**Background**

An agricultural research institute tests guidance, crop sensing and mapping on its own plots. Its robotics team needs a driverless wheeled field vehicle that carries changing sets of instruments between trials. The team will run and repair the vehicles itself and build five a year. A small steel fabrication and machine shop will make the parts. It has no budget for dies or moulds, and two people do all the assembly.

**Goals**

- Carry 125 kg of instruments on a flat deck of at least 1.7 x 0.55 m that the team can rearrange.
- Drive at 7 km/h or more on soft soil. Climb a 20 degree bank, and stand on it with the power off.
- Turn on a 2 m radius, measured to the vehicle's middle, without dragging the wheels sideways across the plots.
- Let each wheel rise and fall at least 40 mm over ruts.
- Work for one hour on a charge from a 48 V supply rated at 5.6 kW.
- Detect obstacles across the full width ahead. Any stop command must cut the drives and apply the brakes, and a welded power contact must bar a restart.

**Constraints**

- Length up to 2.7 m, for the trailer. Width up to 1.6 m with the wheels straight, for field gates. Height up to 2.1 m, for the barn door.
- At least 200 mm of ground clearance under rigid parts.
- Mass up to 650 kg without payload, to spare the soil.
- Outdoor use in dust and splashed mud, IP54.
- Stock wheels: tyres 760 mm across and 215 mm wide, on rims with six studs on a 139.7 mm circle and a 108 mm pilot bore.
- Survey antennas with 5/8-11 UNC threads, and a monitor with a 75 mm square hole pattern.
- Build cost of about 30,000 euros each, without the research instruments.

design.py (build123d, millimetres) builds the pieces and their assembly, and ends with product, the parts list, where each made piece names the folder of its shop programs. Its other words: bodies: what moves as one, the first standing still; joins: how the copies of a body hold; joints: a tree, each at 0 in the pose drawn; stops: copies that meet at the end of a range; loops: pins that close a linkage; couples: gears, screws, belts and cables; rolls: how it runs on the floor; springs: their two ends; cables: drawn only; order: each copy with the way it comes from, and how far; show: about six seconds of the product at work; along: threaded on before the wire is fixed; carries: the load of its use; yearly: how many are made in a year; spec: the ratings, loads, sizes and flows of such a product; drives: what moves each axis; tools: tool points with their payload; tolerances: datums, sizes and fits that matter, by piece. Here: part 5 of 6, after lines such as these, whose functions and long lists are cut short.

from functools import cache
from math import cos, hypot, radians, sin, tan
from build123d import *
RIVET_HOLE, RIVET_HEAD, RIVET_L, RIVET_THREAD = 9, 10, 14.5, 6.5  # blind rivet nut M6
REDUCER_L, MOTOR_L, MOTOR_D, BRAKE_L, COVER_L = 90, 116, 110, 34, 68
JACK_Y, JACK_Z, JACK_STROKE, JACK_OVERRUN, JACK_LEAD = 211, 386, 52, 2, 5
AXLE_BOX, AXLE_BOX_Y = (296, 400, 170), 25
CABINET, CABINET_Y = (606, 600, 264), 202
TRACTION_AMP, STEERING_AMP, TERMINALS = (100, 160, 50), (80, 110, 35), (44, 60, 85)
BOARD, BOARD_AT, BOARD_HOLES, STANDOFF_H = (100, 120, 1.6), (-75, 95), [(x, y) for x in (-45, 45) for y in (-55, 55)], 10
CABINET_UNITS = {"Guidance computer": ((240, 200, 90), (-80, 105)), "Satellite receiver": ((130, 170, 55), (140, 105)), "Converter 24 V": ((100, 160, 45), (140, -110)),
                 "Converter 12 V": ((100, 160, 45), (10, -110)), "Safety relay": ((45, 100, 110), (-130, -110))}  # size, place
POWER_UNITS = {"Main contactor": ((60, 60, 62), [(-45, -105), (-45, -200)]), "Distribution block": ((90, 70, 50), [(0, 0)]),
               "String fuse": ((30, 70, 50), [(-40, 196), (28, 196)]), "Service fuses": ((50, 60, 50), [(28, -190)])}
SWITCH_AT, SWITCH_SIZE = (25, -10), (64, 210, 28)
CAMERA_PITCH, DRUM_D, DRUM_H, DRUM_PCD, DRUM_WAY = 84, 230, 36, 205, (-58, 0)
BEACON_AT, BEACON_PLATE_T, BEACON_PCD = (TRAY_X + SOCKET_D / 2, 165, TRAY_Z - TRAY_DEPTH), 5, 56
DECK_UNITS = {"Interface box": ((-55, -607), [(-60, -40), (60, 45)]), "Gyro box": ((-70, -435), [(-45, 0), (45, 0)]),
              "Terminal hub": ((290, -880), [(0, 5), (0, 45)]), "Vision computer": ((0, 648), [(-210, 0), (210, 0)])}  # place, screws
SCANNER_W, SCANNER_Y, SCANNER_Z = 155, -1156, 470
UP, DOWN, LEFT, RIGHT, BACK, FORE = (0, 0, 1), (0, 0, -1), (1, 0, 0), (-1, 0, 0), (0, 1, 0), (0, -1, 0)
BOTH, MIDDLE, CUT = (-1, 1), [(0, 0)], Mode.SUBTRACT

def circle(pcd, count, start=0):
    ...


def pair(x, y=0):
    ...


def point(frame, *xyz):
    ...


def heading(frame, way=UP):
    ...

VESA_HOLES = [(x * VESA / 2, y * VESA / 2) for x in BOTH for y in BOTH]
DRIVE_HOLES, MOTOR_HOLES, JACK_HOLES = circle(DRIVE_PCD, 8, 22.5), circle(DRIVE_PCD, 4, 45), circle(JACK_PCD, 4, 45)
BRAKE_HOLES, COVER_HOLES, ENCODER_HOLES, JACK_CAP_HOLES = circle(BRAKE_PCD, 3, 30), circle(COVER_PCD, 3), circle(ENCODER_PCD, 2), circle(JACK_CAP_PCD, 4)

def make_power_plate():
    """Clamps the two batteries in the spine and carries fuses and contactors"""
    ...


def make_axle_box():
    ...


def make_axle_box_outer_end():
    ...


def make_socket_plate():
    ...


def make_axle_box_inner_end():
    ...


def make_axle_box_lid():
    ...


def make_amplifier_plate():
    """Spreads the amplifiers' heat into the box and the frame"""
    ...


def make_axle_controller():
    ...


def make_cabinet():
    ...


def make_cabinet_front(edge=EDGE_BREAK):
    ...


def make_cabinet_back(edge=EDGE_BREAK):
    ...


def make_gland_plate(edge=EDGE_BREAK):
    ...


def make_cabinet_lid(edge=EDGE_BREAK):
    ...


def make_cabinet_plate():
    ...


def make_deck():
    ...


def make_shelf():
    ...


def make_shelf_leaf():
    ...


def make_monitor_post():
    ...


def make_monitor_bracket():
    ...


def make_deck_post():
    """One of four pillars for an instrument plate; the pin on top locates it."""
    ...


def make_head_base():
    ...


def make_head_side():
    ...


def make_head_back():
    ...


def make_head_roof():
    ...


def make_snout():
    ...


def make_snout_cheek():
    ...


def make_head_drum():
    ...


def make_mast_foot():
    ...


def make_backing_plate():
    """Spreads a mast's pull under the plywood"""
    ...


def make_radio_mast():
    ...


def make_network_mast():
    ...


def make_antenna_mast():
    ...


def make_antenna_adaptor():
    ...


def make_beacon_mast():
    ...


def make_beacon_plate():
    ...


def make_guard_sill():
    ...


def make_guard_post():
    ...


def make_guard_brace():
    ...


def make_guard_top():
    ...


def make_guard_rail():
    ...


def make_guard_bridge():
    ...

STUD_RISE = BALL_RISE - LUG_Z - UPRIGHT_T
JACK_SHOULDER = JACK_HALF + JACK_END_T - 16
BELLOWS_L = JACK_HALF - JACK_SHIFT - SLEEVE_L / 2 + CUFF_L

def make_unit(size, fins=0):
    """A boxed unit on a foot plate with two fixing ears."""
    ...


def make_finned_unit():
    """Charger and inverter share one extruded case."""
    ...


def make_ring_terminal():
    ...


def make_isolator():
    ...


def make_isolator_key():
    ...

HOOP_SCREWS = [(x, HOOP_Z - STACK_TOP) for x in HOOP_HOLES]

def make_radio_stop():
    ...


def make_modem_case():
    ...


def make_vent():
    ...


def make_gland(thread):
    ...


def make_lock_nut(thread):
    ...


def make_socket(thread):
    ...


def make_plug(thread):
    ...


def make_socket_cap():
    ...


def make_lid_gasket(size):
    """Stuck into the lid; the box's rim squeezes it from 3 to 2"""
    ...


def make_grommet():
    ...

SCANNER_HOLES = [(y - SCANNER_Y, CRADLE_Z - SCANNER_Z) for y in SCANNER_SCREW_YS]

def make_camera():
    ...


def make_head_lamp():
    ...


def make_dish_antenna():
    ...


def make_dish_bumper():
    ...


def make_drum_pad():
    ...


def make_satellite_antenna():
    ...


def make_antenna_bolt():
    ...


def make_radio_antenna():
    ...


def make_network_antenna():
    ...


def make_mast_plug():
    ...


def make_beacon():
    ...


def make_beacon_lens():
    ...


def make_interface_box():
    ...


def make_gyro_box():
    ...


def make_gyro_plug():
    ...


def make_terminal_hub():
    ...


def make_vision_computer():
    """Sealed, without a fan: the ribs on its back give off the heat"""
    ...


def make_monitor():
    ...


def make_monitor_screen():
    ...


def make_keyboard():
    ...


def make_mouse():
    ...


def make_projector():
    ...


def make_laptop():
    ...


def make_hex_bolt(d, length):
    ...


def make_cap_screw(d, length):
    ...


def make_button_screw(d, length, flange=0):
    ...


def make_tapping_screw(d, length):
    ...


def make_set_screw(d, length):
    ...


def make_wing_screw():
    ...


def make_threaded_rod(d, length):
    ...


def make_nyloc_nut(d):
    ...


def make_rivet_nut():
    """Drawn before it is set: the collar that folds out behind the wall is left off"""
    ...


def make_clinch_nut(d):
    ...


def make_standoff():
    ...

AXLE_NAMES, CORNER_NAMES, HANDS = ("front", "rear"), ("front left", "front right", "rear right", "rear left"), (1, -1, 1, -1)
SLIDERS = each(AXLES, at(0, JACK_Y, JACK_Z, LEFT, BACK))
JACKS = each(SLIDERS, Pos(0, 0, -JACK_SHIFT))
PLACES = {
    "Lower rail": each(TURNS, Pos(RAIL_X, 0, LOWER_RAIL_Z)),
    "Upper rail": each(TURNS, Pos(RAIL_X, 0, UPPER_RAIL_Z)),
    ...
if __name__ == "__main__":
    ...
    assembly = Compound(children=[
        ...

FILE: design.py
        *[place * make_threaded_rod(6, 305) for place in PLACES["Bay rod"]],  # Bay rod
        *[place * make_nyloc_nut(6) for place in PLACES["Clamp nut"]],  # Clamp nut
        *[place * make_nyloc_nut(6) for place in PLACES["Anchor nut"]],  # Anchor nut
        *[place * make_power_plate() for place in PLACES["Power plate"]],  # Power plate
        *[place * make_unit(POWER_UNITS["Main contactor"][0]) for place in PLACES["Main contactor"]],  # Main contactor
        *[place * make_unit(POWER_UNITS["Distribution block"][0]) for place in PLACES["Distribution block"]],  # Distribution block
        *[place * make_unit(POWER_UNITS["String fuse"][0]) for place in PLACES["String fuse"]],  # String fuse
        *[place * make_unit(POWER_UNITS["Service fuses"][0]) for place in PLACES["Service fuses"]],  # Service fuses
        *[place * make_cap_screw(4, 8) for place in PLACES["Power unit screw"]],  # Power unit screw
        *[place * make_grommet() for place in PLACES["Grommet"]],  # Grommet
        *[place * make_isolator() for place in PLACES["Battery isolator"]],  # Battery isolator
        *[place * make_isolator_key() for place in PLACES["Isolator key"]],  # Isolator key
        *[place * make_hex_bolt(6, 12) for place in PLACES["Isolator screw, nylon patch"]],  # Isolator screw, nylon patch
        *[place * make_finned_unit() for place in PLACES["Battery charger"]],  # Battery charger
        *[place * make_finned_unit() for place in PLACES["Inverter"]],  # Inverter
        *[place * make_rivet_nut() for place in PLACES["Case rivet nut"]],  # Case rivet nut
        *[place * make_hex_bolt(6, 20) for place in PLACES["Case screw, thread lock"]],  # Case screw, thread lock
        *[place * make_rivet_nut() for place in PLACES["Earth rivet nut"]],  # Earth rivet nut
        *[place * make_ring_terminal() for place in PLACES["Earth lug"]],  # Earth lug
        *[place * make_hex_bolt(6, 16) for place in PLACES["Earth screw, thread lock"]],  # Earth screw, thread lock
        *[place * make_radio_stop() for place in PLACES["Radio stop receiver"]],  # Radio stop receiver
        *[place * make_modem_case() for place in PLACES["Radio modem case"]],  # Radio modem case
        *[place * make_button_screw(5, 30) for place in PLACES["Hoop screw"]],  # Hoop screw
        *[place * make_axle_box() for place in PLACES["Axle box"]],  # Axle box
        *[place * make_axle_box_outer_end() for place in PLACES["Axle box outer end"]],  # Axle box outer end
        *[place * make_axle_box_inner_end() for place in PLACES["Axle box inner end"]],  # Axle box inner end
        *[place * make_clinch_nut(4) for place in PLACES["Box clinch nut"]],  # Box clinch nut
        *[place * make_clinch_nut(4) for place in PLACES["End clinch nut"]],  # End clinch nut
        *[place * make_socket_plate() for place in PLACES["Socket plate"]],  # Socket plate
        *[place * make_button_screw(4, 8) for place in PLACES["Socket plate screw, thread lock"]],  # Socket plate screw, thread lock
        *[place * make_axle_box_lid() for place in PLACES["Axle box lid"]],  # Axle box lid
        *[place * make_lid_gasket(AXLE_BOX) for place in PLACES["Axle box gasket"]],  # Axle box gasket
        *[place * make_amplifier_plate() for place in PLACES["Amplifier plate"]],  # Amplifier plate
        *[place * make_button_screw(6, 16, 14) for place in PLACES["Box bolt"]],  # Box bolt
        *[place * make_unit(TRACTION_AMP, 9) for place in PLACES["Traction amplifier"]],  # Traction amplifier
        *[place * make_unit(STEERING_AMP, 7) for place in PLACES["Steering amplifier"]],  # Steering amplifier
        *[place * make_unit(TERMINALS) for place in PLACES["Supply terminals"]],  # Supply terminals
        *[place * make_cap_screw(4, 8) for place in PLACES["Amplifier screw, thread lock"]],  # Amplifier screw, thread lock
        *[place * make_standoff() for place in PLACES["Standoff"]],  # Standoff
        *[place * make_axle_controller() for place in PLACES["Axle controller"]],  # Axle controller
        *[place * make_cap_screw(3, 8) for place in PLACES["Board screw"]],  # Board screw
        *[place * make_vent() for place in PLACES["Filter fan"]],  # Filter fan
        *[place * make_button_screw(4, 8) for place in PLACES["Vent screw, nylon patch"]],  # Vent screw, nylon patch
        *[place * make_button_screw(4, 8) for place in PLACES["Lid screw, thread lock"]],  # Lid screw, thread lock
        *[place * make_socket(25) for place in PLACES["Power socket"]],  # Power socket
        *[place * make_plug(25) for place in PLACES["Power plug"]],  # Power plug
        *[place * make_socket(25) for place in PLACES["Feed socket"]],  # Feed socket
        *[place * make_plug(25) for place in PLACES["Feed plug"]],  # Feed plug
        *[place * make_lock_nut(25) for place in PLACES["Feed nut"]],  # Feed nut
        *[place * make_socket(16) for place in PLACES["Signal socket"]],  # Signal socket
        *[place * make_plug(16) for place in PLACES["Signal plug"]],  # Signal plug
        *[place * make_socket(16) for place in PLACES["Release socket"]],  # Release socket
        *[place * make_socket_cap() for place in PLACES["Release cap"]],  # Release cap
        *[place * make_lock_nut(16) for place in PLACES["Release nut"]],  # Release nut
        *[place * make_socket(25) for place in PLACES["Floor socket"]],  # Floor socket
        *[place * make_plug(25) for place in PLACES["Floor plug"]],  # Floor plug
        *[place * make_lock_nut(25) for place in PLACES["Floor nut"]],  # Floor nut
        *[place * make_gland(16) for place in PLACES["Signal gland"]],  # Signal gland
        *[place * make_gland(16) for place in PLACES["Head gland"]],  # Head gland
        *[place * make_lock_nut(25) for place in PLACES["Large lock nut"]],  # Large lock nut
        *[place * make_lock_nut(16) for place in PLACES["Small lock nut"]],  # Small lock nut
        *[place * make_deck() for place in PLACES["Deck"]],  # Deck
        *[place * make_rivet_nut() for place in PLACES["Deck rivet nut"]],  # Deck rivet nut
        *[place * make_button_screw(6, 30, 14) for place in PLACES["Deck screw"]],  # Deck screw
        *[place * make_button_screw(6, 25, 14) for place in PLACES["Deck bolt"]],  # Deck bolt
        *[place * make_cabinet() for place in PLACES["Cabinet"]],  # Cabinet
        *[place * make_cabinet_front() for place in PLACES["Cabinet front"]],  # Cabinet front
        *[place * make_cabinet_back() for place in PLACES["Cabinet back"]],  # Cabinet back
        *[place * make_clinch_nut(4) for place in PLACES["Cabinet clinch nut"]],  # Cabinet clinch nut
        *[place * make_clinch_nut(4) for place in PLACES["Front clinch nut"]],  # Front clinch nut
        *[place * make_clinch_nut(4) for place in PLACES["Plate clinch nut"]],  # Plate clinch nut
        *[place * make_lid_gasket(CABINET) for place in PLACES["Cabinet gasket"]],  # Cabinet gasket
        *[place * make_cabinet_lid() for place in PLACES["Cabinet lid"]],  # Cabinet lid
        *[place * make_cabinet_plate() for place in PLACES["Cabinet plate"]],  # Cabinet plate
        *[place * make_gland_plate() for place in PLACES["Gland plate"]],  # Gland plate
        *[place * make_button_screw(4, 8) for place in PLACES["Gland plate screw, nylon patch"]],  # Gland plate screw, nylon patch
        *[place * make_unit(SWITCH_SIZE) for place in PLACES["Ethernet hub"]],  # Ethernet hub
        *[place * make_unit(CABINET_UNITS["Guidance computer"][0], 23) for place in PLACES["Guidance computer"]],  # Guidance computer
        *[place * make_unit(CABINET_UNITS["Satellite receiver"][0]) for place in PLACES["Satellite receiver"]],  # Satellite receiver
        *[place * make_unit(CABINET_UNITS["Converter 24 V"][0], 9) for place in PLACES["Converter 24 V"]],  # Converter 24 V
        *[place * make_unit(CABINET_UNITS["Converter 12 V"][0], 9) for place in PLACES["Converter 12 V"]],  # Converter 12 V
        *[place * make_unit(CABINET_UNITS["Safety relay"][0]) for place in PLACES["Safety relay"]],  # Safety relay
        *[place * make_cap_screw(4, 8) for place in PLACES["Cabinet unit screw, nylon patch"]],  # Cabinet unit screw, nylon patch
        *[place * make_shelf() for place in PLACES["Shelf"]],  # Shelf
        *[place * make_shelf_leaf() for place in PLACES["Shelf leaf"]],  # Shelf leaf
        *[place * make_tapping_screw(4.2, 13) for place in PLACES["Shelf screw"]],  # Shelf screw
        *[place * make_tapping_screw(4.2, 25) for place in PLACES["Leaf screw"]],  # Leaf screw
        *[place * make_monitor_post() for place in PLACES["Monitor post"]],  # Monitor post
        *[place * make_hex_bolt(10, 35) for place in PLACES["Post bolt"]],  # Post bolt
        *[place * make_monitor_bracket() for place in PLACES["Monitor bracket"]],  # Monitor bracket
        *[place * make_hex_bolt(10, 20) for place in PLACES["Bracket bolt, thread lock"]],  # Bracket bolt, thread lock
        *[place * make_monitor() for place in PLACES["Monitor"]],  # Monitor
        *[place * make_monitor_screen() for place in PLACES["Monitor screen"]],  # Monitor screen
        *[place * make_cap_screw(4, 12) for place in PLACES["Monitor screw"]],  # Monitor screw
        *[place * make_keyboard() for place in PLACES["Keyboard"]],  # Keyboard
        *[place * make_mouse() for place in PLACES["Mouse"]],  # Mouse
        *[place * make_projector() for place in PLACES["Projector"]],  # Projector
        *[place * make_laptop() for place in PLACES["Laptop"]],  # Laptop
        *[place * make_deck_post() for place in PLACES["Deck post"]],  # Deck post
        *[place * make_interface_box() for place in PLACES["Interface box"]],  # Interface box
        *[place * make_gyro_box() for place in PLACES["Gyro box"]],  # Gyro box
        *[place * make_gyro_plug() for place in PLACES["Gyro plug"]],  # Gyro plug
        *[place * make_terminal_hub() for place in PLACES["Terminal hub"]],  # Terminal hub
        *[place * make_vision_computer() for place in PLACES["Vision computer"]],  # Vision computer
        *[place * make_head_base() for place in PLACES["Head base"]],  # Head base
        *[place * make_head_side() for place in PLACES["Head side"]],  # Head side
        *[place * make_head_back() for place in PLACES["Head back"]],  # Head back
        *[place * make_head_roof() for place in PLACES["Head roof"]],  # Head roof
        *[place * make_snout() for place in PLACES["Snout"]],  # Snout
        *[place * make_snout_cheek() for place in PLACES["Snout cheek"]],  # Snout cheek
        *[place * make_head_lamp() for place in PLACES["Head lamp"]],  # Head lamp
        *[place * make_lock_nut(16) for place in PLACES["Head lamp nut"]],  # Head lamp nut
        *[place * make_clinch_nut(4) for place in PLACES["Head clinch nut"]],  # Head clinch nut
        *[place * make_button_screw(4, 8) for place in PLACES["Head screw, thread lock"]],  # Head screw, thread lock
        *[place * make_wing_screw() for place in PLACES["Head wing screw"]],  # Head wing screw
        *[place * make_socket(12) for place in PLACES["Video socket"]],  # Video socket
        *[place * make_lock_nut(12) for place in PLACES["Video socket nut"]],  # Video socket nut
        *[place * make_camera() for place in PLACES["Camera"]],  # Camera
        *[place * make_button_screw(6, 12) for place in PLACES["Camera screw, thread lock"]],  # Camera screw, thread lock
        *[place * make_head_drum() for place in PLACES["Head drum"]],  # Head drum
        *[place * make_button_screw(5, 45) for place in PLACES["Drum screw"]],  # Drum screw
        *[place * make_button_screw(5, 10) for place in PLACES["Drum side screw, thread lock"]],  # Drum side screw, thread lock
        *[place * make_drum_pad() for place in PLACES["Drum pad"]],  # Drum pad
        *[place * make_dish_antenna() for place in PLACES["Dish antenna"]],  # Dish antenna
        *[place * make_dish_bumper() for place in PLACES["Dish bumper"]],  # Dish bumper
        *[place * make_antenna_bolt() for place in PLACES["Antenna bolt"]],  # Antenna bolt
        *[place * make_mast_foot() for place in PLACES["Mast foot"]],  # Mast foot
        *[place * make_backing_plate() for place in PLACES["Backing plate"]],  # Backing plate
        *[place * make_button_screw(6, 30, 14) for place in PLACES["Foot bolt"]],  # Foot bolt
        *[place * make_radio_mast() for place in PLACES["Radio mast"]],  # Radio mast
        *[place * make_network_mast() for place in PLACES["Network mast"]],  # Network mast
        *[place * make_antenna_mast() for place in PLACES["Antenna mast"]],  # Antenna mast
        *[place * make_radio_antenna() for place in PLACES["Radio antenna"]],  # Radio antenna
        *[place * make_network_antenna() for place in PLACES["Network antenna"]],  # Network antenna
        *[place * make_antenna_adaptor() for place in PLACES["Antenna adaptor"]],  # Antenna adaptor
        *[place * make_satellite_antenna() for place in PLACES["Satellite antenna"]],  # Satellite antenna
        *[place * make_set_screw(6, 8) for place in PLACES["Mast set screw"]],  # Mast set screw
        *[place * make_beacon_mast() for place in PLACES["Beacon mast"]],  # Beacon mast
        *[place * make_mast_plug() for place in PLACES["Mast plug"]],  # Mast plug
        *[place * make_beacon_plate() for place in PLACES["Beacon plate"]],  # Beacon plate
        *[place * make_beacon() for place in PLACES["Beacon"]],  # Beacon
        *[place * make_beacon_lens() for place in PLACES["Beacon lens"]],  # Beacon lens
        *[place * make_cap_screw(6, 16) for place in PLACES["Flange screw, nylon patch"]],  # Flange screw, nylon patch
        *[place * make_hex_bolt(6, 45) for place in PLACES["Mast bolt"]],  # Mast bolt
        *[place * make_nyloc_nut(6) for place in PLACES["Mast nut"]],  # Mast nut
        *[place * make_guard_sill() for place in PLACES["Guard sill"]],  # Guard sill
        *[place * make_guard_post() for place in PLACES["Guard post"]],  # Guard post
        *[place * make_guard_brace() for place in PLACES["Guard brace"]],  # Guard brace
        *[place * make_guard_top() for place in PLACES["Guard top"]],  # Guard top
        *[place * make_guard_rail() for place in PLACES["Guard rail"]],  # Guard rail
        *[place * make_guard_bridge() for place in PLACES["Guard bridge"]],  # Guard bridge
        *[place * make_button_screw(6, 45, 14) for place in PLACES["Guard bolt"]],  # Guard bolt
        *[place * make_nyloc_nut(6) for place in PLACES["Guard nut"]],  # Guard nut
    ])


# The pieces

STEEL, STRONG, SHEET, ALLOY, BEARING_STEEL = "mild steel S235", "structural steel S355", "steel DC01", "alloy steel 42CrMo4", "bearing steel 100Cr6"
ALUMINIUM, SHEET_ALUMINIUM, ACETAL = "aluminium 6061-T6", "aluminium 5052-H32", "acetal (POM)"
BLACK, PALE, SLATE = "black paint", "#cfcdc9 paint", "#505a6b paint"
WHEEL_MOTOR = "brushless servo motor 48 V 1.2 kW, frame 110, 3000 rpm, 3.8 N m, 11 N m peak, with Hall sensors and thermistor"
REDUCER = "two-stage planetary reducer 50:1, hollow output 35, 450 N m peak"
BRAKE = "spring-applied brake 6 N m, 24 V, bore 12, 80 x 34"
ENCODER = "incremental encoder 1024 lines, 5 V, bore 12"
STEERING_MOTOR = "servo gear motor 48 V 400 W, planetary 4:1, 750 rpm, 4.8 N m, with encoder and brake"
BALL_SCREW = "ball screw and nut 16 x 5, thread 318 long, 13.5 kN"
THRUST_BEARING = "double-row angular contact bearing 3201, 12 x 32 x 16"
BALL_JOINT = "booted press-in suspension ball joint, body 40 with flange, stud M12 class 10.9"
ROD_END = "sealed steering rod end, shank M12, bore 12, steel on PTFE, 19 kN"
STRUT = "oleo-pneumatic suspension strut (gas spring and damper), 300 between eyes, stroke 66, 1750 N and 45 N/mm at mid stroke, with charging valve"
SCANNER = "laser scanner 180 degrees, 24 V 20 W, with Ethernet and two guard field contacts"
STOP = "sealed emergency stop switch IP67 for a hole of 22, mushroom 40, 2 NC"
ISOLATOR_SWITCH = "battery isolator switch 400 A with key and reset selector, boxed"
DISH = "survey satellite antenna 190 with rubber bumper, 5/8-11 UNC"
DISPLAY, VISION, GYRO, BEACON_LAMP = "sealed industrial monitor IP65, 15 inch, 12 V 30 W", "sealed fanless vision computer IP65, 230 V 200 W", "yaw gyro 12 V with three plugs", "amber LED beacon 24 V 6 W"
FOAM_TAPE = "self-adhesive closed-cell EPDM foam tape 12 x 3"
SURVEY_THREAD = (15.875, 2.309)  # 5/8-11 UNC


def made(folder, material, finish):
    return {"folder": folder, "material": material, "finish": finish}


def bought(name, finish=None, grams=None, material=None, threads=None, prop=None):
    return {key: value for key, value in dict(bought=name, finish=finish, grams=grams, material=material, threads=threads, prop=prop).items() if value}


def tapped(d, pitch, points, z0, z1, plane=Plane.XY, male=False):
    return [{"male": male, "d": d, "pitch": pitch, "from": point(plane.location, x, y, z0), "to": point(plane.location, x, y, z1)} for x, y in points]


def socket_threads(d):
    return tapped(d, 1.5, MIDDLE, -10, 0, male=True) + tapped(d, 1.5, MIDDLE, 15, 3, male=True)


def flange_screw(length):
    return f"flanged button head screw M6 x {length}", "stainless steel", 2 + length / 5, "steel", tapped(6, 1, MIDDLE, 0, -length, male=True)


def rivet_nut():
    return "blind rivet nut M6, small countersunk head, sheet 0.5-3, steel", "zinc steel", 3.4, "steel", tapped(6, 1, MIDDLE, RIVET_THREAD - RIVET_L, -RIVET_L)


def deck_threads(name):
    return tapped(6, 1, DECK_UNITS[name][1], 0, 14)


PIECES = {
    "Lower rail": made("lower_rail", STEEL, BLACK),
    "Upper rail": made("upper_rail", STRONG, BLACK),
    "Cross member": made("cross_member", STEEL, BLACK),
    "Deck rail": made("deck_rail", STEEL, BLACK),
    "Deck bearer": made("deck_bearer", STEEL, BLACK),
    "Outrigger": made("outrigger", STEEL, BLACK),
    "Pivot channel": made("pivot_channel", STEEL, BLACK),
    "Saddle": made("saddle", STEEL, BLACK),
    "Tower tube": made("tower_tube", STRONG, BLACK),
    "Tower gusset": made("tower_gusset", STEEL, BLACK),
    "Strut cheek": made("strut_cheek", STRONG, BLACK),
    "Jack seat": made("jack_seat", STEEL, BLACK),
    "Battery tray": made("battery_tray", STEEL, BLACK),
    "Bay floor": made("bay_floor", STEEL, BLACK),
    "Bay panel": made("bay_panel", STEEL, BLACK),
    "Bay post": made("bay_post", STEEL, BLACK),
    "Battery hoop": made("battery_hoop", STEEL, BLACK),
    "Mast socket": made("mast_socket", STEEL, BLACK),
    "Mast gusset": made("mast_gusset", STEEL, BLACK),
    "Nose post": made("nose_post", STEEL, BLACK),
    "Nose stay": made("nose_stay", STEEL, BLACK),
    "Nose cheek": made("nose_cheek", STEEL, BLACK),
    "Nose cover": made("nose_cover", STEEL, BLACK),
    "Nose clinch nut": bought("CLINCH M6"),
    "Nose bolt": bought("ISO4017 M8x80"),
    "Stay bolt": bought("ISO4017 M8x50"),
    "Nose nut": bought("ISO7040 M8"),
    "Hood rib": made("hood_rib", STEEL, BLACK),
    "Hood bar": made("hood_bar", STEEL, BLACK),
    "Hood": made("hood", SHEET_ALUMINIUM, "#41474b paint"),
    "Hood plug": bought("hole plug 22 mm, domed head 26.5, panel 0.8 to 3.2", "black plastic", 1.4, "PA6"),
    "Hood screw, thread lock": bought("ISO7380 M6x10", "stainless steel"),
    "Scanner cradle": made("scanner_cradle", STEEL, BLACK),
    "Cradle screw, thread lock": bought("ISO7380 M6x16", "stainless steel"),
    "Laser scanner": bought(SCANNER, "#1583c9 paint", 4100, "aluminium", tapped(6, 1, SCANNER_HOLES, SCANNER_W / 2, SCANNER_W / 2 - 12, Plane.YZ) + tapped(6, 1, SCANNER_HOLES, -SCANNER_W / 2, 12 - SCANNER_W / 2, Plane.YZ)),
    "Scanner window": bought(SCANNER, "black plastic", 400, "PC"),
    "Scanner screw, thread lock": bought("ISO4017 M6x12"),
    "Bumper blade": made("bumper_blade", STRONG, "#33363a paint"),
    "Blade screw, thread lock": bought("ISO7380 M6x12", "stainless steel"),
    "Bumper rail": made("bumper_rail", ALUMINIUM, "#e3d42c paint"),
    "Sensing edge": bought("pressure-sensitive safety edge 25 x 45, two channels, trips under 150 N", "#e3d42c plastic", 780, "rubber EPDM"),
    "Clamp strip": made("clamp_strip", ALUMINIUM, "aluminium"),
    "Strip screw, thread lock": bought("ISO4017 M6x25", "stainless steel"),
    "Earthing link": made("earthing_link", "copper", "copper"),
    "Limit switch": bought("roller plunger limit switch 2 NC, IP67, on its plate", "dark grey paint", 320, "zinc"),
    "Cheek screw, thread lock": bought("ISO7380 M4x8", "stainless steel"),
    "Emergency stop button": bought(STOP, "black plastic", 42, "PA6", tapped(22, 1.5, MIDDLE, -13, -0.5, male=True)),
    "Emergency stop head": bought(STOP, "red plastic", 14, "PA6"),
    "Emergency stop nut": bought("lock nut M22 x 1.5", "grey plastic", 4, "PA6", tapped(22, 1.5, MIDDLE, 0, 4)),
    "Nose cover screw, thread lock": bought("ISO7380 M4x8", "stainless steel"),
    "Wishbone leg": made("wishbone_leg", STRONG, BLACK),
    "Wishbone eye": made("wishbone_eye", STRONG, BLACK),
    "Wishbone apex": made("wishbone_apex", STRONG, BLACK),
    "Strut tab": made("strut_tab", STRONG, BLACK),
    "Pivot bush": bought("flanged plain bush 20 x 23 x 16.5, flange 30, plastic", "dark grey plastic", 3, "PA6"),
    "Pivot sleeve": made("pivot_sleeve", ALLOY, "nickel"),
    "Pivot bolt": bought("ISO4017 M12x65"),
    "Pivot nut": bought("ISO7040 M12"),  # class 10, as are all M12 lock nuts
    "Ball joint": bought(BALL_JOINT, "blackened steel", 190, "steel"),
    "Ball stud": bought(BALL_JOINT, "zinc steel", 130, "steel", tapped(12, 1.75, MIDDLE, -STUD_RISE - 29, -STUD_RISE - 9, male=True)),
    "Ball joint boot": bought(BALL_JOINT, "black rubber", 6, "rubber CR"),
    "Ball joint circlip": bought("shaft circlip DIN 471 40 x 1.75, groove 37.5 x 1.85", "blackened spring steel", 6, "spring steel"),
    "Ball stud nut": bought("ISO7040 M12"),
    "Strut head": bought(STRUT, "#c08a3a paint", 300, "aluminium"),
    "Strut barrel": bought(STRUT, "chrome", 520, "steel"),
    "Strut rod": bought(STRUT, "chrome", 480, "steel"),
    "Strut top bolt": bought("ISO4017 M10x65"),
    "Strut top nut": bought("ISO7040 M10"),
    "Strut foot bolt": bought("ISO4017 M10x50"),
    "Strut foot nut": bought("ISO7040 M10"),
    "Upright plate": made("upright_plate", STRONG, BLACK),
    "Upright lug": made("upright_lug", STRONG, BLACK),
    "Steering arm": made("steering_arm", STRONG, BLACK),
    "Bearing housing": made("bearing_housing", "steel C45", "zinc steel"),
    "Housing screw": bought("ISO4762 M8x35", "zinc steel"),
    "Inner bearing cup": bought("taper roller bearing 30208, 40 x 80 x 19.75", "ground steel", 139, BEARING_STEEL),
    "Inner bearing cone": bought("taper roller bearing 30208, 40 x 80 x 19.75", "ground steel", 281, BEARING_STEEL),
    "Outer bearing cup": bought("taper roller bearing 30207, 35 x 72 x 18.25", "ground steel", 106, BEARING_STEEL),
    "Outer bearing cone": bought("taper roller bearing 30207, 35 x 72 x 18.25", "ground steel", 214, BEARING_STEEL),
    "Hub seal": bought("rotary shaft seal 50 x 72 x 8, type AS, nbr", "black rubber", 37, "rubber NBR"),
    "Axle": made("axle", ALLOY, "blackened steel"),
    "Axle key": bought("parallel key DIN6885 A 10 x 8 x 45, tempered 42CrMo4", "bright steel", 27, ALLOY),
    "Bearing shim": bought("shim ring 40 x 50 x 1, steel, DIN 988", "bright steel", 5.5, "steel"),
    "Bearing spacer": made("bearing_spacer", STRONG, "blackened steel"),
    "Hub": made("hub", ALLOY, BLACK),
    "Axle washer": made("axle_washer", ALLOY, "blackened steel"),
    "Axle nut": bought("ISO7040 M20"),
    "Hub cap": made("hub_cap", ALUMINIUM, BLACK),
    "Hub cap seal": bought("ORING 84x2"),
    "Hub cap screw": bought("ISO4026 M5x5"),
    "Wheel stud": bought("knurled wheel stud M12 x 1.5 x 44, 10.9", "zinc steel", 48, "steel", tapped(12, 1.5, MIDDLE, -44, -15, male=True)),
    "Wheel nut": bought("cone wheel nut M12 x 1.5", "blackened steel", 35, "steel", tapped(12, 1.5, MIDDLE, -1.5, 24)),
    "Rim": bought("steel eight-spoke rim 16 x 7J, 6 x 139.7", "white paint", 9500, "steel"),
    "Tyre valve": bought("snap-in tyre valve", "black rubber", 10, "rubber EPDM"),
    "Tyre": bought("mud-terrain tyre 215/85 R16", "black rubber", 14500, "rubber NR"),

    "Reducer case": bought(REDUCER, "dark grey paint", 4200, "steel", tapped(8, 1.25, DRIVE_HOLES, 0, -16) + tapped(6, 1, MOTOR_HOLES, -REDUCER_L, 12 - REDUCER_L)),
    "Reducer carrier": bought(REDUCER, "ground steel", 1800, "steel"),
    "Reducer sun": bought(REDUCER, "ground steel", 150, "steel"),
    "Wheel motor stator": bought(WHEEL_MOTOR, "dark grey paint", 5200, "steel", tapped(4, 0.7, BRAKE_HOLES + COVER_HOLES, -MOTOR_L, 10 - MOTOR_L)),
    "Wheel motor rotor": bought(WHEEL_MOTOR, "copper", 1900, "steel"),
    "Motor screw": bought("ISO4762 M6x20", "zinc steel"),
    "Brake body": bought(BRAKE, "zinc steel", 1050, "steel", tapped(3, 0.5, ENCODER_HOLES, -BRAKE_L, 8 - BRAKE_L)),
    "Brake disc": bought(BRAKE, "blackened steel", 110, "steel"),
    "Brake screw": bought("ISO4762 M4x40", "zinc steel"),
    "Wheel encoder": bought(ENCODER, "black plastic", 40, "PBT-GF30"),
    "Encoder disc": bought(ENCODER, "aluminium", 8, "aluminium"),
    "Encoder screw": bought("ISO4762 M3x8", "zinc steel"),
    "Cover seal": bought("ORING 84x2"),
    "Brake cover": made("brake_cover", ALUMINIUM, "dark grey paint"),
    "Cover screw": bought("ISO4762 M4x12", "zinc steel"),
    "Cover socket": bought("keyed circular connector M16, panel socket, 8 poles", "nickel", 25, "brass", socket_threads(16)),
    "Cover plug": bought("keyed circular connector M16, angled cable plug, 8 poles", "nickel", 50, "brass", tapped(16, 1.5, MIDDLE, 4, 15)),
    "Motor cable tie": bought("cable tie 4.8 x 430, nylon, UV-stabilised", "black plastic", 3, "PA6"),
    "Jack casing": made("jack_casing", ALUMINIUM, "aluminium"),
    "Jack end": made("jack_end", ALUMINIUM, "aluminium"),
    "Jack stud": bought("ROD M6x370", "zinc steel"),
    "Jack stud nut": bought("ISO7040 M6"),
    "Jack foot screw, thread lock": bought("ISO4762 M8x25", "zinc steel"),
    "Jack cap": made("jack_cap", ALUMINIUM, "aluminium"),
    "Jack screw": bought("ISO4762 M5x16", "zinc steel"),
    "Ball screw": bought(BALL_SCREW, "ground steel", 430, "steel", tapped(12, 1, MIDDLE, -JACK_SHOULDER - 27, -JACK_SHOULDER - 14, male=True)),
    "Ball nut": bought(BALL_SCREW, "ground steel", 230, "steel"),
    "Ball nut screw": bought("ISO4762 M5x20", "zinc steel"),
    "Thrust bearing outer ring": bought(THRUST_BEARING, "ground steel", 40, BEARING_STEEL),
    "Thrust bearing inner ring": bought(THRUST_BEARING, "ground steel", 18, BEARING_STEEL),
    "Bearing nut": bought("self-locking slotted shaft nut GUK M12 x 1, nylon insert", "zinc steel", 10, "steel", tapped(12, 1, MIDDLE, 0, 7.6)),
    "Steady bearing outer ring": bought("BEARING 6201"),
    "Steady bearing inner ring": bought("BEARING 6201"),
    "Jack key": bought("parallel key DIN6885 A 4 x 4 x 14, steel C45", "bright steel", 2, "steel C45"),
    "Steering motor": bought(STEERING_MOTOR, BLACK, 2600, "steel"),
    "Steering motor output": bought(STEERING_MOTOR, "ground steel", 230, "steel"),
    "Nut carrier": made("nut_carrier", "steel C45", "zinc steel"),
    "Guide ring": bought("split piston guide ring 60 x 55 x 15, ISO 10766, phenolic laminate", "#8a5a2b plastic", 9, "phenolic laminate"),
    "Jack sleeve": made("jack_sleeve", ACETAL, "black plastic"),
    "Bellows": bought("steering bellows 80 / 70, 35 to 150 long, with two band clamps", "black rubber", 60, "rubber CR"),
    "Steering block": made("steering_block", "steel C45", "zinc steel"),
    "Block screw": bought("ISO4762 M10x50", "zinc steel"),
    "Magnet insert": bought("INSERT M4x4"),
    "Sensor magnet": bought("position magnet with stud M4", "black plastic", 8, "steel", tapped(4, 0.7, MIDDLE, -4, 0, male=True)),
    "Steering position sensor": bought("absolute linear encoder, magnetic, 110 mm, 5 V, IP67", "black plastic", 90, "aluminium"),
    "Sensor screw, thread lock": bought("ISO4762 M4x8", "zinc steel"),
    "Tie rod": made("tie_rod", STRONG, "zinc steel"),
    "Rod end": bought(ROD_END, "zinc steel", 59, "steel", tapped(12, 1.75, MIDDLE, 54, 21, Plane.YZ, True)),
    "Rod end ball": bought(ROD_END, "chrome", 26, BEARING_STEEL),
    "Tie rod jam nut": bought("ISO4035 M12"),
    "Tie spacer": made("tie_spacer", ALLOY, "nickel"),
    "Tie bolt": bought("ISO4762 M12x35", "zinc steel"),
    "Arm bolt": bought("ISO4762 M12x55", "zinc steel"),
    "Arm nut": bought("ISO7040 M12"),
    "Battery pad": bought("self-adhesive rubber strip 18 x 6 x 360, as squeezed", "black rubber", 30, "rubber EPDM"),
    "Bay pad": bought("self-adhesive sponge rubber strip 150 x 20 x 6.5, as squeezed", "black rubber", 3, "foam"),
    "Rail pad": bought("self-adhesive sponge rubber strip 150 x 18 x 5, as squeezed", "black rubber", 2, "foam"),
    "Small battery": bought("lithium iron phosphate battery 12.8 V 60 Ah, 100 A, 200 A peak, with cell protection, for four in series", "#555c68 plastic", 8000, "PP"),
    "Large battery": bought("lithium iron phosphate battery 12.8 V 80 Ah, 100 A, 200 A peak, with cell protection, for four in series", "#555c68 plastic", 11000, "PP"),
    "Post cover": bought("insulating splash-proof boot for a battery post 16, lead 10 from above", "black rubber", 4, "rubber EPDM"),
    "Side post cover": bought("insulating splash-proof boot for a battery post 16, lead 10 from the side", "black rubber", 4, "rubber EPDM"),
    "Lower strap": made("lower_strap", STEEL, BLACK),
    "Upper strap": made("upper_strap", STEEL, "#74746e paint"),
    "Strap pad": bought("self-adhesive sponge rubber strip 150 x 30 x 4, as squeezed", "black rubber", 3, "foam"),
    "Panel clinch nut": bought("CLINCH M6"),
    "Strap screw, thread lock": bought("ISO4017 M6x12"),
    "Clamp bar": made("clamp_bar", STEEL, BLACK),
    "Clamp rod": bought("ROD M6x470", "stainless steel"),
    "Bay rod": bought("ROD M6x305", "stainless steel"),
    "Clamp nut": bought("ISO7040 M6"),
    "Anchor nut": bought("ISO7040 M6"),
    "Power plate": made("power_plate", ALUMINIUM, "aluminium"),
    "Main contactor": bought("sealed DC contactor 48 V 400 A with mirror contact and precharge, coil 24 V", "black plastic", 600, "PBT-GF30"),
    "Distribution block": bought("two-pole distribution terminal block 400 A, two outlets fused 175 A", "grey plastic", 700, "PA6"),
    "String fuse": bought("fuse 200 A 80 V DC in a covered holder", "black plastic", 160, "PBT-GF30"),
    "Service fuses": bought("covered fuse block 58 V with return bar, fuses 15, 25 and 25 A", "black plastic", 150, "PBT-GF30"),
    "Power unit screw": bought("ISO4762 M4x8", "zinc steel"),
    "Grommet": bought("rubber grommet 20 x 15 x 3", "black rubber", 2, "rubber EPDM"),
    "Battery isolator": bought(ISOLATOR_SWITCH, PALE, 900, "PC"),
    "Isolator key": bought(ISOLATOR_SWITCH, "red plastic", 30, "PA6"),
    "Isolator screw, nylon patch": bought("ISO4017 M6x12"),
    "Battery charger": bought("sealed lithium battery charger 48 V 20 A, full at 57.6 V, with fused, capped mains inlet", "aluminium", 7000, "aluminium"),
    "Inverter": bought("sealed inverter 48 V 800 W, earthed outlet with fuse and 30 mA residual-current breaker", "aluminium", 6500, "aluminium"),
    "Case rivet nut": bought(*rivet_nut()),
    "Case screw, thread lock": bought("ISO4017 M6x20"),
    "Earth rivet nut": bought(*rivet_nut()),
    "Earth lug": bought("crimp ring terminal M6, 4-6 mm2", "tin", 2, "copper"),
    "Earth screw, thread lock": bought("ISO4017 M6x16"),
    "Radio stop receiver": bought("radio stop receiver 24 V with whip antenna", "#70757a paint", 600, "aluminium", tapped(5, 0.8, HOOP_SCREWS, 0, 12, Plane.XZ)),
    "Radio modem case": bought("radio modem 12 V in a field case", "#d9dbe4 plastic", 4500, "ABS", tapped(5, 0.8, HOOP_SCREWS, 0, 12, Plane.XZ)),
    "Hoop screw": bought("ISO7380 M5x30", "stainless steel"),
    "Axle box": made("axle_box", SHEET, PALE),
    "Axle box outer end": made("axle_box_outer_end", SHEET, PALE),
    "Axle box inner end": made("axle_box_inner_end", SHEET, PALE),
    "Box clinch nut": bought("CLINCH M4"),
    "End clinch nut": bought("CLINCH M4"),
    "Socket plate": made("socket_plate", SHEET, PALE),
    "Socket plate screw, thread lock": bought("ISO7380 M4x8", "stainless steel"),
    "Axle box lid": made("axle_box_lid", SHEET, PALE),
    "Axle box gasket": bought(FOAM_TAPE, "black rubber", 7, "foam"),
    "Amplifier plate": made("amplifier_plate", ALUMINIUM, "aluminium"),
    "Box bolt": bought(*flange_screw(16)),
    "Traction amplifier": bought("brushless motor driver 48 V, 40 A, 100 A peak", "#2d4f8a paint", 1100, "aluminium"),
    "Steering amplifier": bought("servo motor driver 48 V, 12 A, 25 A peak", "#2d4f8a paint", 400, "aluminium"),
    "Supply terminals": bought("two-pole terminal block 200 A, 35 mm2", "grey plastic", 320, "PA6"),
    "Amplifier screw, thread lock": bought("ISO4762 M4x8", "zinc steel"),
    "Standoff": bought("male-female hexagon standoff M3 x 10 + 5, brass", "brass", 2, "brass", tapped(3, 0.5, MIDDLE, -5, 0, male=True) + tapped(3, 0.5, MIDDLE, STANDOFF_H, STANDOFF_H - 7.5)),
    "Axle controller": made("axle_controller", "FR4", "green"),
    "Board screw": bought("ISO4762 M3x8", "zinc steel"),
    "Filter fan": bought("filter fan 24 V 2 W with louvred grille 112", "#b5b3ae plastic", 160, "ABS"),
    "Vent screw, nylon patch": bought("ISO7380 M4x8", "stainless steel"),
    "Lid screw, thread lock": bought("ISO7380 M4x8", "stainless steel"),
    "Power socket": bought("keyed circular connector M25, panel socket, 3 x 80 A + 6", "nickel", 70, "brass", socket_threads(25)),
    "Power plug": bought("keyed circular connector M25, cable plug, 3 x 80 A + 6", "nickel", 120, "brass", tapped(25, 1.5, MIDDLE, 4, 15)),
    "Feed socket": bought("single-pole battery connector M25, panel socket, 200 A, keyed by pole", "black plastic", 60, "PA6", socket_threads(25)),
    "Feed plug": bought("single-pole battery connector M25, cable plug, 200 A, 35 mm2, keyed by pole", "black plastic", 80, "PA6", tapped(25, 1.5, MIDDLE, 4, 15)),
    "Feed nut": bought("lock nut M25 x 1.5", "nickel", 10, "brass", tapped(25, 1.5, MIDDLE, 0, 4)),
    "Signal socket": bought("keyed circular connector M16, panel socket, 8 poles", "nickel", 25, "brass", socket_threads(16)),
    "Signal plug": bought("keyed circular connector M16, cable plug, 8 poles", "nickel", 40, "brass", tapped(16, 1.5, MIDDLE, 4, 15)),
    "Release socket": bought("keyed circular connector M16, panel socket, 4 poles", "nickel", 25, "brass", socket_threads(16)),
    "Release cap": bought("sealing cap for a circular connector M16", "nickel", 20, "brass", tapped(16, 1.5, MIDDLE, 4, 15)),
    "Release nut": bought("lock nut M16 x 1.5", "nickel", 6, "brass", tapped(16, 1.5, MIDDLE, 0, 4)),
    "Floor socket": bought("keyed circular connector M25, panel socket, 2 x 25 A + 16", "nickel", 70, "brass", socket_threads(25)),
    "Floor plug": bought("keyed circular connector M25, cable plug, 2 x 25 A + 16", "nickel", 120, "brass", tapped(25, 1.5, MIDDLE, 4, 15)),
    "Floor nut": bought("lock nut M25 x 1.5", "nickel", 10, "brass", tapped(25, 1.5, MIDDLE, 0, 4)),
    "Signal gland": bought("nylon cable gland M16 x 1.5, IP68", "black plastic", 8, "PA6", tapped(16, 1.5, MIDDLE, -8, 0, male=True)),
    "Head gland": bought("brass cable gland M16 x 1.5, IP68", "nickel", 22, "brass", tapped(16, 1.5, MIDDLE, -8, 0, male=True)),
    "Large lock nut": bought("lock nut M25 x 1.5", "nickel", 10, "brass", tapped(25, 1.5, MIDDLE, 0, 4)),
    "Small lock nut": bought("lock nut M16 x 1.5", "nickel", 6, "brass", tapped(16, 1.5, MIDDLE, 0, 4)),
    "Deck": made("deck", "plywood", "oak"),
    "Deck rivet nut": bought(*rivet_nut()),
    "Deck screw": bought(*flange_screw(30)),
    "Deck bolt": bought(*flange_screw(25)),
    "Cabinet": made("cabinet", SHEET, PALE),
    "Cabinet front": made("cabinet_front", SHEET, PALE),
    "Cabinet back": made("cabinet_back", SHEET, PALE),
    "Cabinet clinch nut": bought("CLINCH M4"),
    "Front clinch nut": bought("CLINCH M4"),
    "Plate clinch nut": bought("CLINCH M4"),
    "Cabinet gasket": bought(FOAM_TAPE, "black rubber", 12, "foam"),
    "Cabinet lid": made("cabinet_lid", SHEET, PALE),
    "Cabinet plate": made("cabinet_plate", ALUMINIUM, "aluminium"),
    "Gland plate": made("gland_plate", SHEET, PALE),
    "Gland plate screw, nylon patch": bought("ISO7380 M4x8", "stainless steel"),
    "Ethernet hub": bought("sealed Ethernet hub 12 V", "#5d6b66 plastic", 450, "PC"),
    "Guidance computer": bought("fanless industrial computer 12 V 60 W with CAN", "aluminium", 4000, "aluminium"),
    "Satellite receiver": bought("RTK satellite receiver 12 V 5 W", "#2d4f8a paint", 1200, "aluminium"),
    "Converter 24 V": bought("isolated DC converter 48 V to 24 V, 12 A", "aluminium", 900, "aluminium"),
    "Converter 12 V": bought("isolated DC converter 48 V to 12 V, 16 A", "aluminium", 900, "aluminium"),
    "Safety relay": bought("two-channel safety relay 24 V with manual reset and contactor monitoring", "yellow plastic", 350, "PC"),
    "Cabinet unit screw, nylon patch": bought("ISO4762 M4x8", "zinc steel"),
    "Shelf": made("shelf", "plywood", "pine"),
    "Shelf leaf": made("shelf_leaf", "plywood", "pine"),
    "Shelf screw": bought("TAPPING 4.2x13"),
    "Leaf screw": bought("TAPPING 4.2x25"),
    "Monitor post": made("monitor_post", ALUMINIUM, "aluminium"),
    "Post bolt": bought("ISO4017 M10x35"),
    "Monitor bracket": made("monitor_bracket", STRONG, "zinc steel"),
    "Bracket bolt, thread lock": bought("ISO4017 M10x20"),
    "Monitor": bought(DISPLAY, "#a3a5a6 paint", 4200, "aluminium", tapped(4, 0.7, VESA_HOLES, 0, 10)),
    "Monitor screen": bought(DISPLAY, "#3c4140 plastic", 400, "PC"),
    "Monitor screw": bought("ISO4762 M4x12", "zinc steel"),
    "Keyboard": bought("USB keyboard", "#2b2d31 plastic", 700, "ABS", prop=True),
    "Mouse": bought("USB mouse", "#b9bab4 plastic", 90, "ABS", prop=True),
    "Projector": bought("portable projector", "#c3c8d0 plastic", 2000, "ABS", prop=True),
    "Laptop": bought("laptop 14 inch, open", "#4a4c4c plastic", 2400, "ABS", prop=True),
    "Deck post": made("deck_post", ALUMINIUM, BLACK),
    "Interface box": bought("camera interface 12 V in a sealed box", "#d5d6dc plastic", 1500, "ABS", deck_threads("Interface box")),
    "Gyro box": bought(GYRO, "#6c7080 paint", 900, "aluminium", deck_threads("Gyro box")),
    "Gyro plug": bought(GYRO, "black plastic", 20, "PA6"),
    "Terminal hub": bought("five-way sensor terminal hub", "#9a9ca2 paint", 200, "aluminium", deck_threads("Terminal hub")),
    "Vision computer": bought(VISION, "#1d2026 paint", 11000, "aluminium", deck_threads("Vision computer")),
    "Head base": made("head_base", SHEET_ALUMINIUM, SLATE),
    "Head side": made("head_side", SHEET_ALUMINIUM, SLATE),
    "Head back": made("head_back", SHEET_ALUMINIUM, SLATE),
    "Head roof": made("head_roof", SHEET_ALUMINIUM, SLATE),
    "Snout": made("snout", SHEET_ALUMINIUM, SLATE),
    "Snout cheek": made("snout_cheek", SHEET_ALUMINIUM, SLATE),
    "Head lamp": bought("square amber LED indicator 12 V for a hole of 16", "#e07818 plastic", 10, "PC", tapped(16, 1.5, MIDDLE, -12, 0, male=True)),
    "Head lamp nut": bought("nylon lock nut M16 x 1.5", "black plastic", 2, "PA6", tapped(16, 1.5, MIDDLE, 0, 4)),
    "Head clinch nut": bought("CLINCH M4"),
    "Head screw, thread lock": bought("ISO7380 M4x8", "stainless steel"),
    "Head wing screw": bought("wing screw DIN 316 M4 x 8", "stainless steel", 4, "steel", tapped(4, 0.7, MIDDLE, 0, -8, male=True)),
    "Video socket": bought("sealed BNC panel socket M12", "nickel", 15, "brass", tapped(12, 1.5, MIDDLE, -10, 0, male=True)),
    "Video socket nut": bought("lock nut M12 x 1.5", "nickel", 4, "brass", tapped(12, 1.5, MIDDLE, 0, 4)),
    "Camera": bought("guidance camera 12 V with lens, on its flange", BLACK, 380, "aluminium", tapped(6, 1, pair(CAMERA_PITCH / 2), 0, -10)),
    "Camera screw, thread lock": bought("ISO7380 M6x12", "stainless steel"),
    "Head drum": made("head_drum", ALUMINIUM, "#454c58 paint"),
    "Drum screw": bought("ISO7380 M5x45", "stainless steel"),
    "Drum side screw, thread lock": bought("ISO7380 M5x10", "stainless steel"),
    "Drum pad": bought("self-adhesive rubber pad 64 x 48 x 2", "black rubber", 7, "rubber EPDM"),
    "Dish antenna": bought(DISH, "white plastic", 460, "ASA", tapped(*SURVEY_THREAD, MIDDLE, 0, 22)),
    "Dish bumper": bought(DISH, "black rubber", 40, "rubber EPDM"),
    "Antenna bolt": bought("hexagon bolt 5/8-11 UNC x 1 inch", "stainless steel", 75, "steel", tapped(*SURVEY_THREAD, MIDDLE, -25.4, 0, male=True)),
    "Mast foot": made("mast_foot", ALUMINIUM, BLACK),
    "Backing plate": made("backing_plate", STEEL, BLACK),
    "Foot bolt": bought(*flange_screw(30)),
    "Radio mast": made("radio_mast", ALUMINIUM, "aluminium"),
    "Network mast": made("network_mast", ALUMINIUM, "aluminium"),
    "Antenna mast": made("antenna_mast", ALUMINIUM, "aluminium"),
    "Radio antenna": bought("UHF ground-plane antenna", "aluminium", 450, "aluminium", tapped(6, 1, [(0, -15)], 19, 12.6, Plane.YZ)),
    "Network antenna": bought("2.4 GHz rod antenna", "#c9cedb plastic", 400, "aluminium", tapped(6, 1, [(0, -15)], 19, 12.6, Plane.YZ)),
    "Antenna adaptor": made("antenna_adaptor", ALUMINIUM, "aluminium"),
    "Satellite antenna": bought("RTK satellite antenna 144, 5/8-11 UNC", "white plastic", 400, "ASA", tapped(*SURVEY_THREAD, MIDDLE, 0, 22)),
    "Mast set screw": bought("ISO4026 M6x8", "zinc steel"),
    "Beacon mast": made("beacon_mast", ALUMINIUM, "aluminium"),
    "Mast plug": bought("ribbed end plug for tube 30 x 4, with a cable and drain hole", "black plastic", 4, "LDPE"),
    "Beacon plate": made("beacon_plate", ALUMINIUM, "aluminium"),
    "Beacon": bought(BEACON_LAMP, "black plastic", 300, "PC", tapped(6, 1, circle(BEACON_PCD, 2), 0, 12)),
    "Beacon lens": bought(BEACON_LAMP, "#f08a10 plastic", 90, "PC"),
    "Flange screw, nylon patch": bought("ISO4762 M6x16", "zinc steel"),
    "Mast bolt": bought("ISO4017 M6x45"),
    "Mast nut": bought("ISO7040 M6"),
    "Guard sill": made("guard_sill", STEEL, BLACK),
    "Guard post": made("guard_post", STEEL, BLACK),
    "Guard brace": made("guard_brace", STEEL, BLACK),
    "Guard top": made("guard_top", STEEL, BLACK),
    "Guard rail": made("guard_rail", STEEL, BLACK),
    "Guard bridge": made("guard_bridge", STEEL, BLACK),
    "Guard bolt": bought(*flange_screw(45)),
    "Guard nut": bought("ISO7040 M6"),
}


def copies(*names, k=0, of=1):
    """The copies of these pieces; with k and of, the k-th of that many equal shares."""
    return [f"{name}-{i + 1}" for name in names for i in range(k * len(PLACES[name]) // of, (k + 1) * len(PLACES[name]) // of)]


def one(name, i=0):
    return f"{name}-{i + 1}"


def place_of(copy):
    name, _, number = copy.rpartition("-")
    return PLACES[name][int(number) - 1]



def joint(name, kind, on, moves, frame, axis=UP, **more):
    return {"name": name, "type": kind, "on": on, "moves": moves, "at": point(frame, 0, 0, 0), "axis": heading(frame, axis), **more}


WISHBONE = ("Wishbone leg", "Wishbone eye", "Wishbone apex", "Pivot bush", "Ball joint", "Ball joint circlip")
UPRIGHT = ("Upright plate", "Upright lug", "Steering arm", "Bearing housing", "Housing screw", "Inner bearing cup", "Outer bearing cup", "Hub seal", "Reducer case", "Wheel motor stator",
           "Motor screw", "Brake body", "Brake screw", "Wheel encoder", "Encoder screw", "Cover seal", "Brake cover", "Cover screw", "Cover socket", "Cover plug", "Motor cable tie",
           "Ball stud", "Ball joint boot", "Ball stud nut", "Arm bolt", "Arm nut")
WHEEL = ("Axle", "Axle key", "Inner bearing cone", "Bearing shim", "Bearing spacer", "Outer bearing cone", "Hub", "Axle washer", "Axle nut", "Hub cap", "Hub cap seal", "Hub cap screw",
         "Wheel stud", "Wheel nut", "Rim", "Tyre valve", "Tyre", "Reducer carrier")
ROTOR = ("Wheel motor rotor", "Reducer sun", "Brake disc", "Encoder disc")
TIE_PIN = ("Rod end ball", "Tie spacer")
SLIDER = ("Nut carrier", "Ball nut", "Ball nut screw", "Guide ring", "Jack sleeve", "Steering block", "Block screw", "Tie bolt", "Magnet insert", "Sensor magnet")
SCREW = ("Ball screw", "Thrust bearing inner ring", "Steady bearing inner ring", "Bearing nut", "Jack key", "Steering motor output")

bodies, joints, loops, couples, drives, stops, springs = {"frame": copies("Lower rail")}, [], [], [], [], [], []
for a, end in enumerate(AXLE_NAMES):
    bodies[f"{end} slider"] = copies(*SLIDER, k=a, of=2) + copies(*TIE_PIN, k=4 * a, of=8) + copies(*TIE_PIN, k=4 * a + 2, of=8)
    bodies[f"{end} screw"] = copies(*SCREW, k=a, of=2)
    joints += [joint(f"{end} steering", "slide", "frame", f"{end} slider", SLIDERS[a], range=[-JACK_STROKE - JACK_OVERRUN, JACK_STROKE + JACK_OVERRUN]),
               joint(f"{end} jack screw", "hinge", "frame", f"{end} screw", JACKS[a] * Pos(0, 0, -JACK_SHOULDER - 8))]
    couples += [{"follows": f"{end} jack screw", "drive": f"{end} steering", "ratio": -360 / JACK_LEAD, "between": copies("Ball screw", "Ball nut", k=a, of=2), "unit": True}]
    stops += [{"joint": f"{end} steering", "at": s * (JACK_STROKE + JACK_OVERRUN), "between": copies("Steering block", "Jack casing", k=a, of=2)} for s in BOTH]
    springs += [{"copy": bellows, "from": ["frame", point(place_of(bellows), 0, 0, BELLOWS_L)], "to": [f"{end} slider", point(place_of(bellows), 0, 0, 0)]}
                for bellows in copies("Bellows", k=a, of=2)]
    # 4.8 N m on a lead of 5 at 90% gives 5.4 kN, of which the guide rings' friction leaves 4.7; the amplifier limits the peak. 750 rpm gives 62 mm/s.
    # At the stops the outer wheel has turned 20 degrees and the inner one 26; two wheels at rest ask 2.4 kN.
    drives += [{"joint": f"{end} steering", "by": copies("Steering motor", "Steering motor output", k=a, of=2), "rated": 4000, "peak": 6000, "speed": 62, "brake": True}]
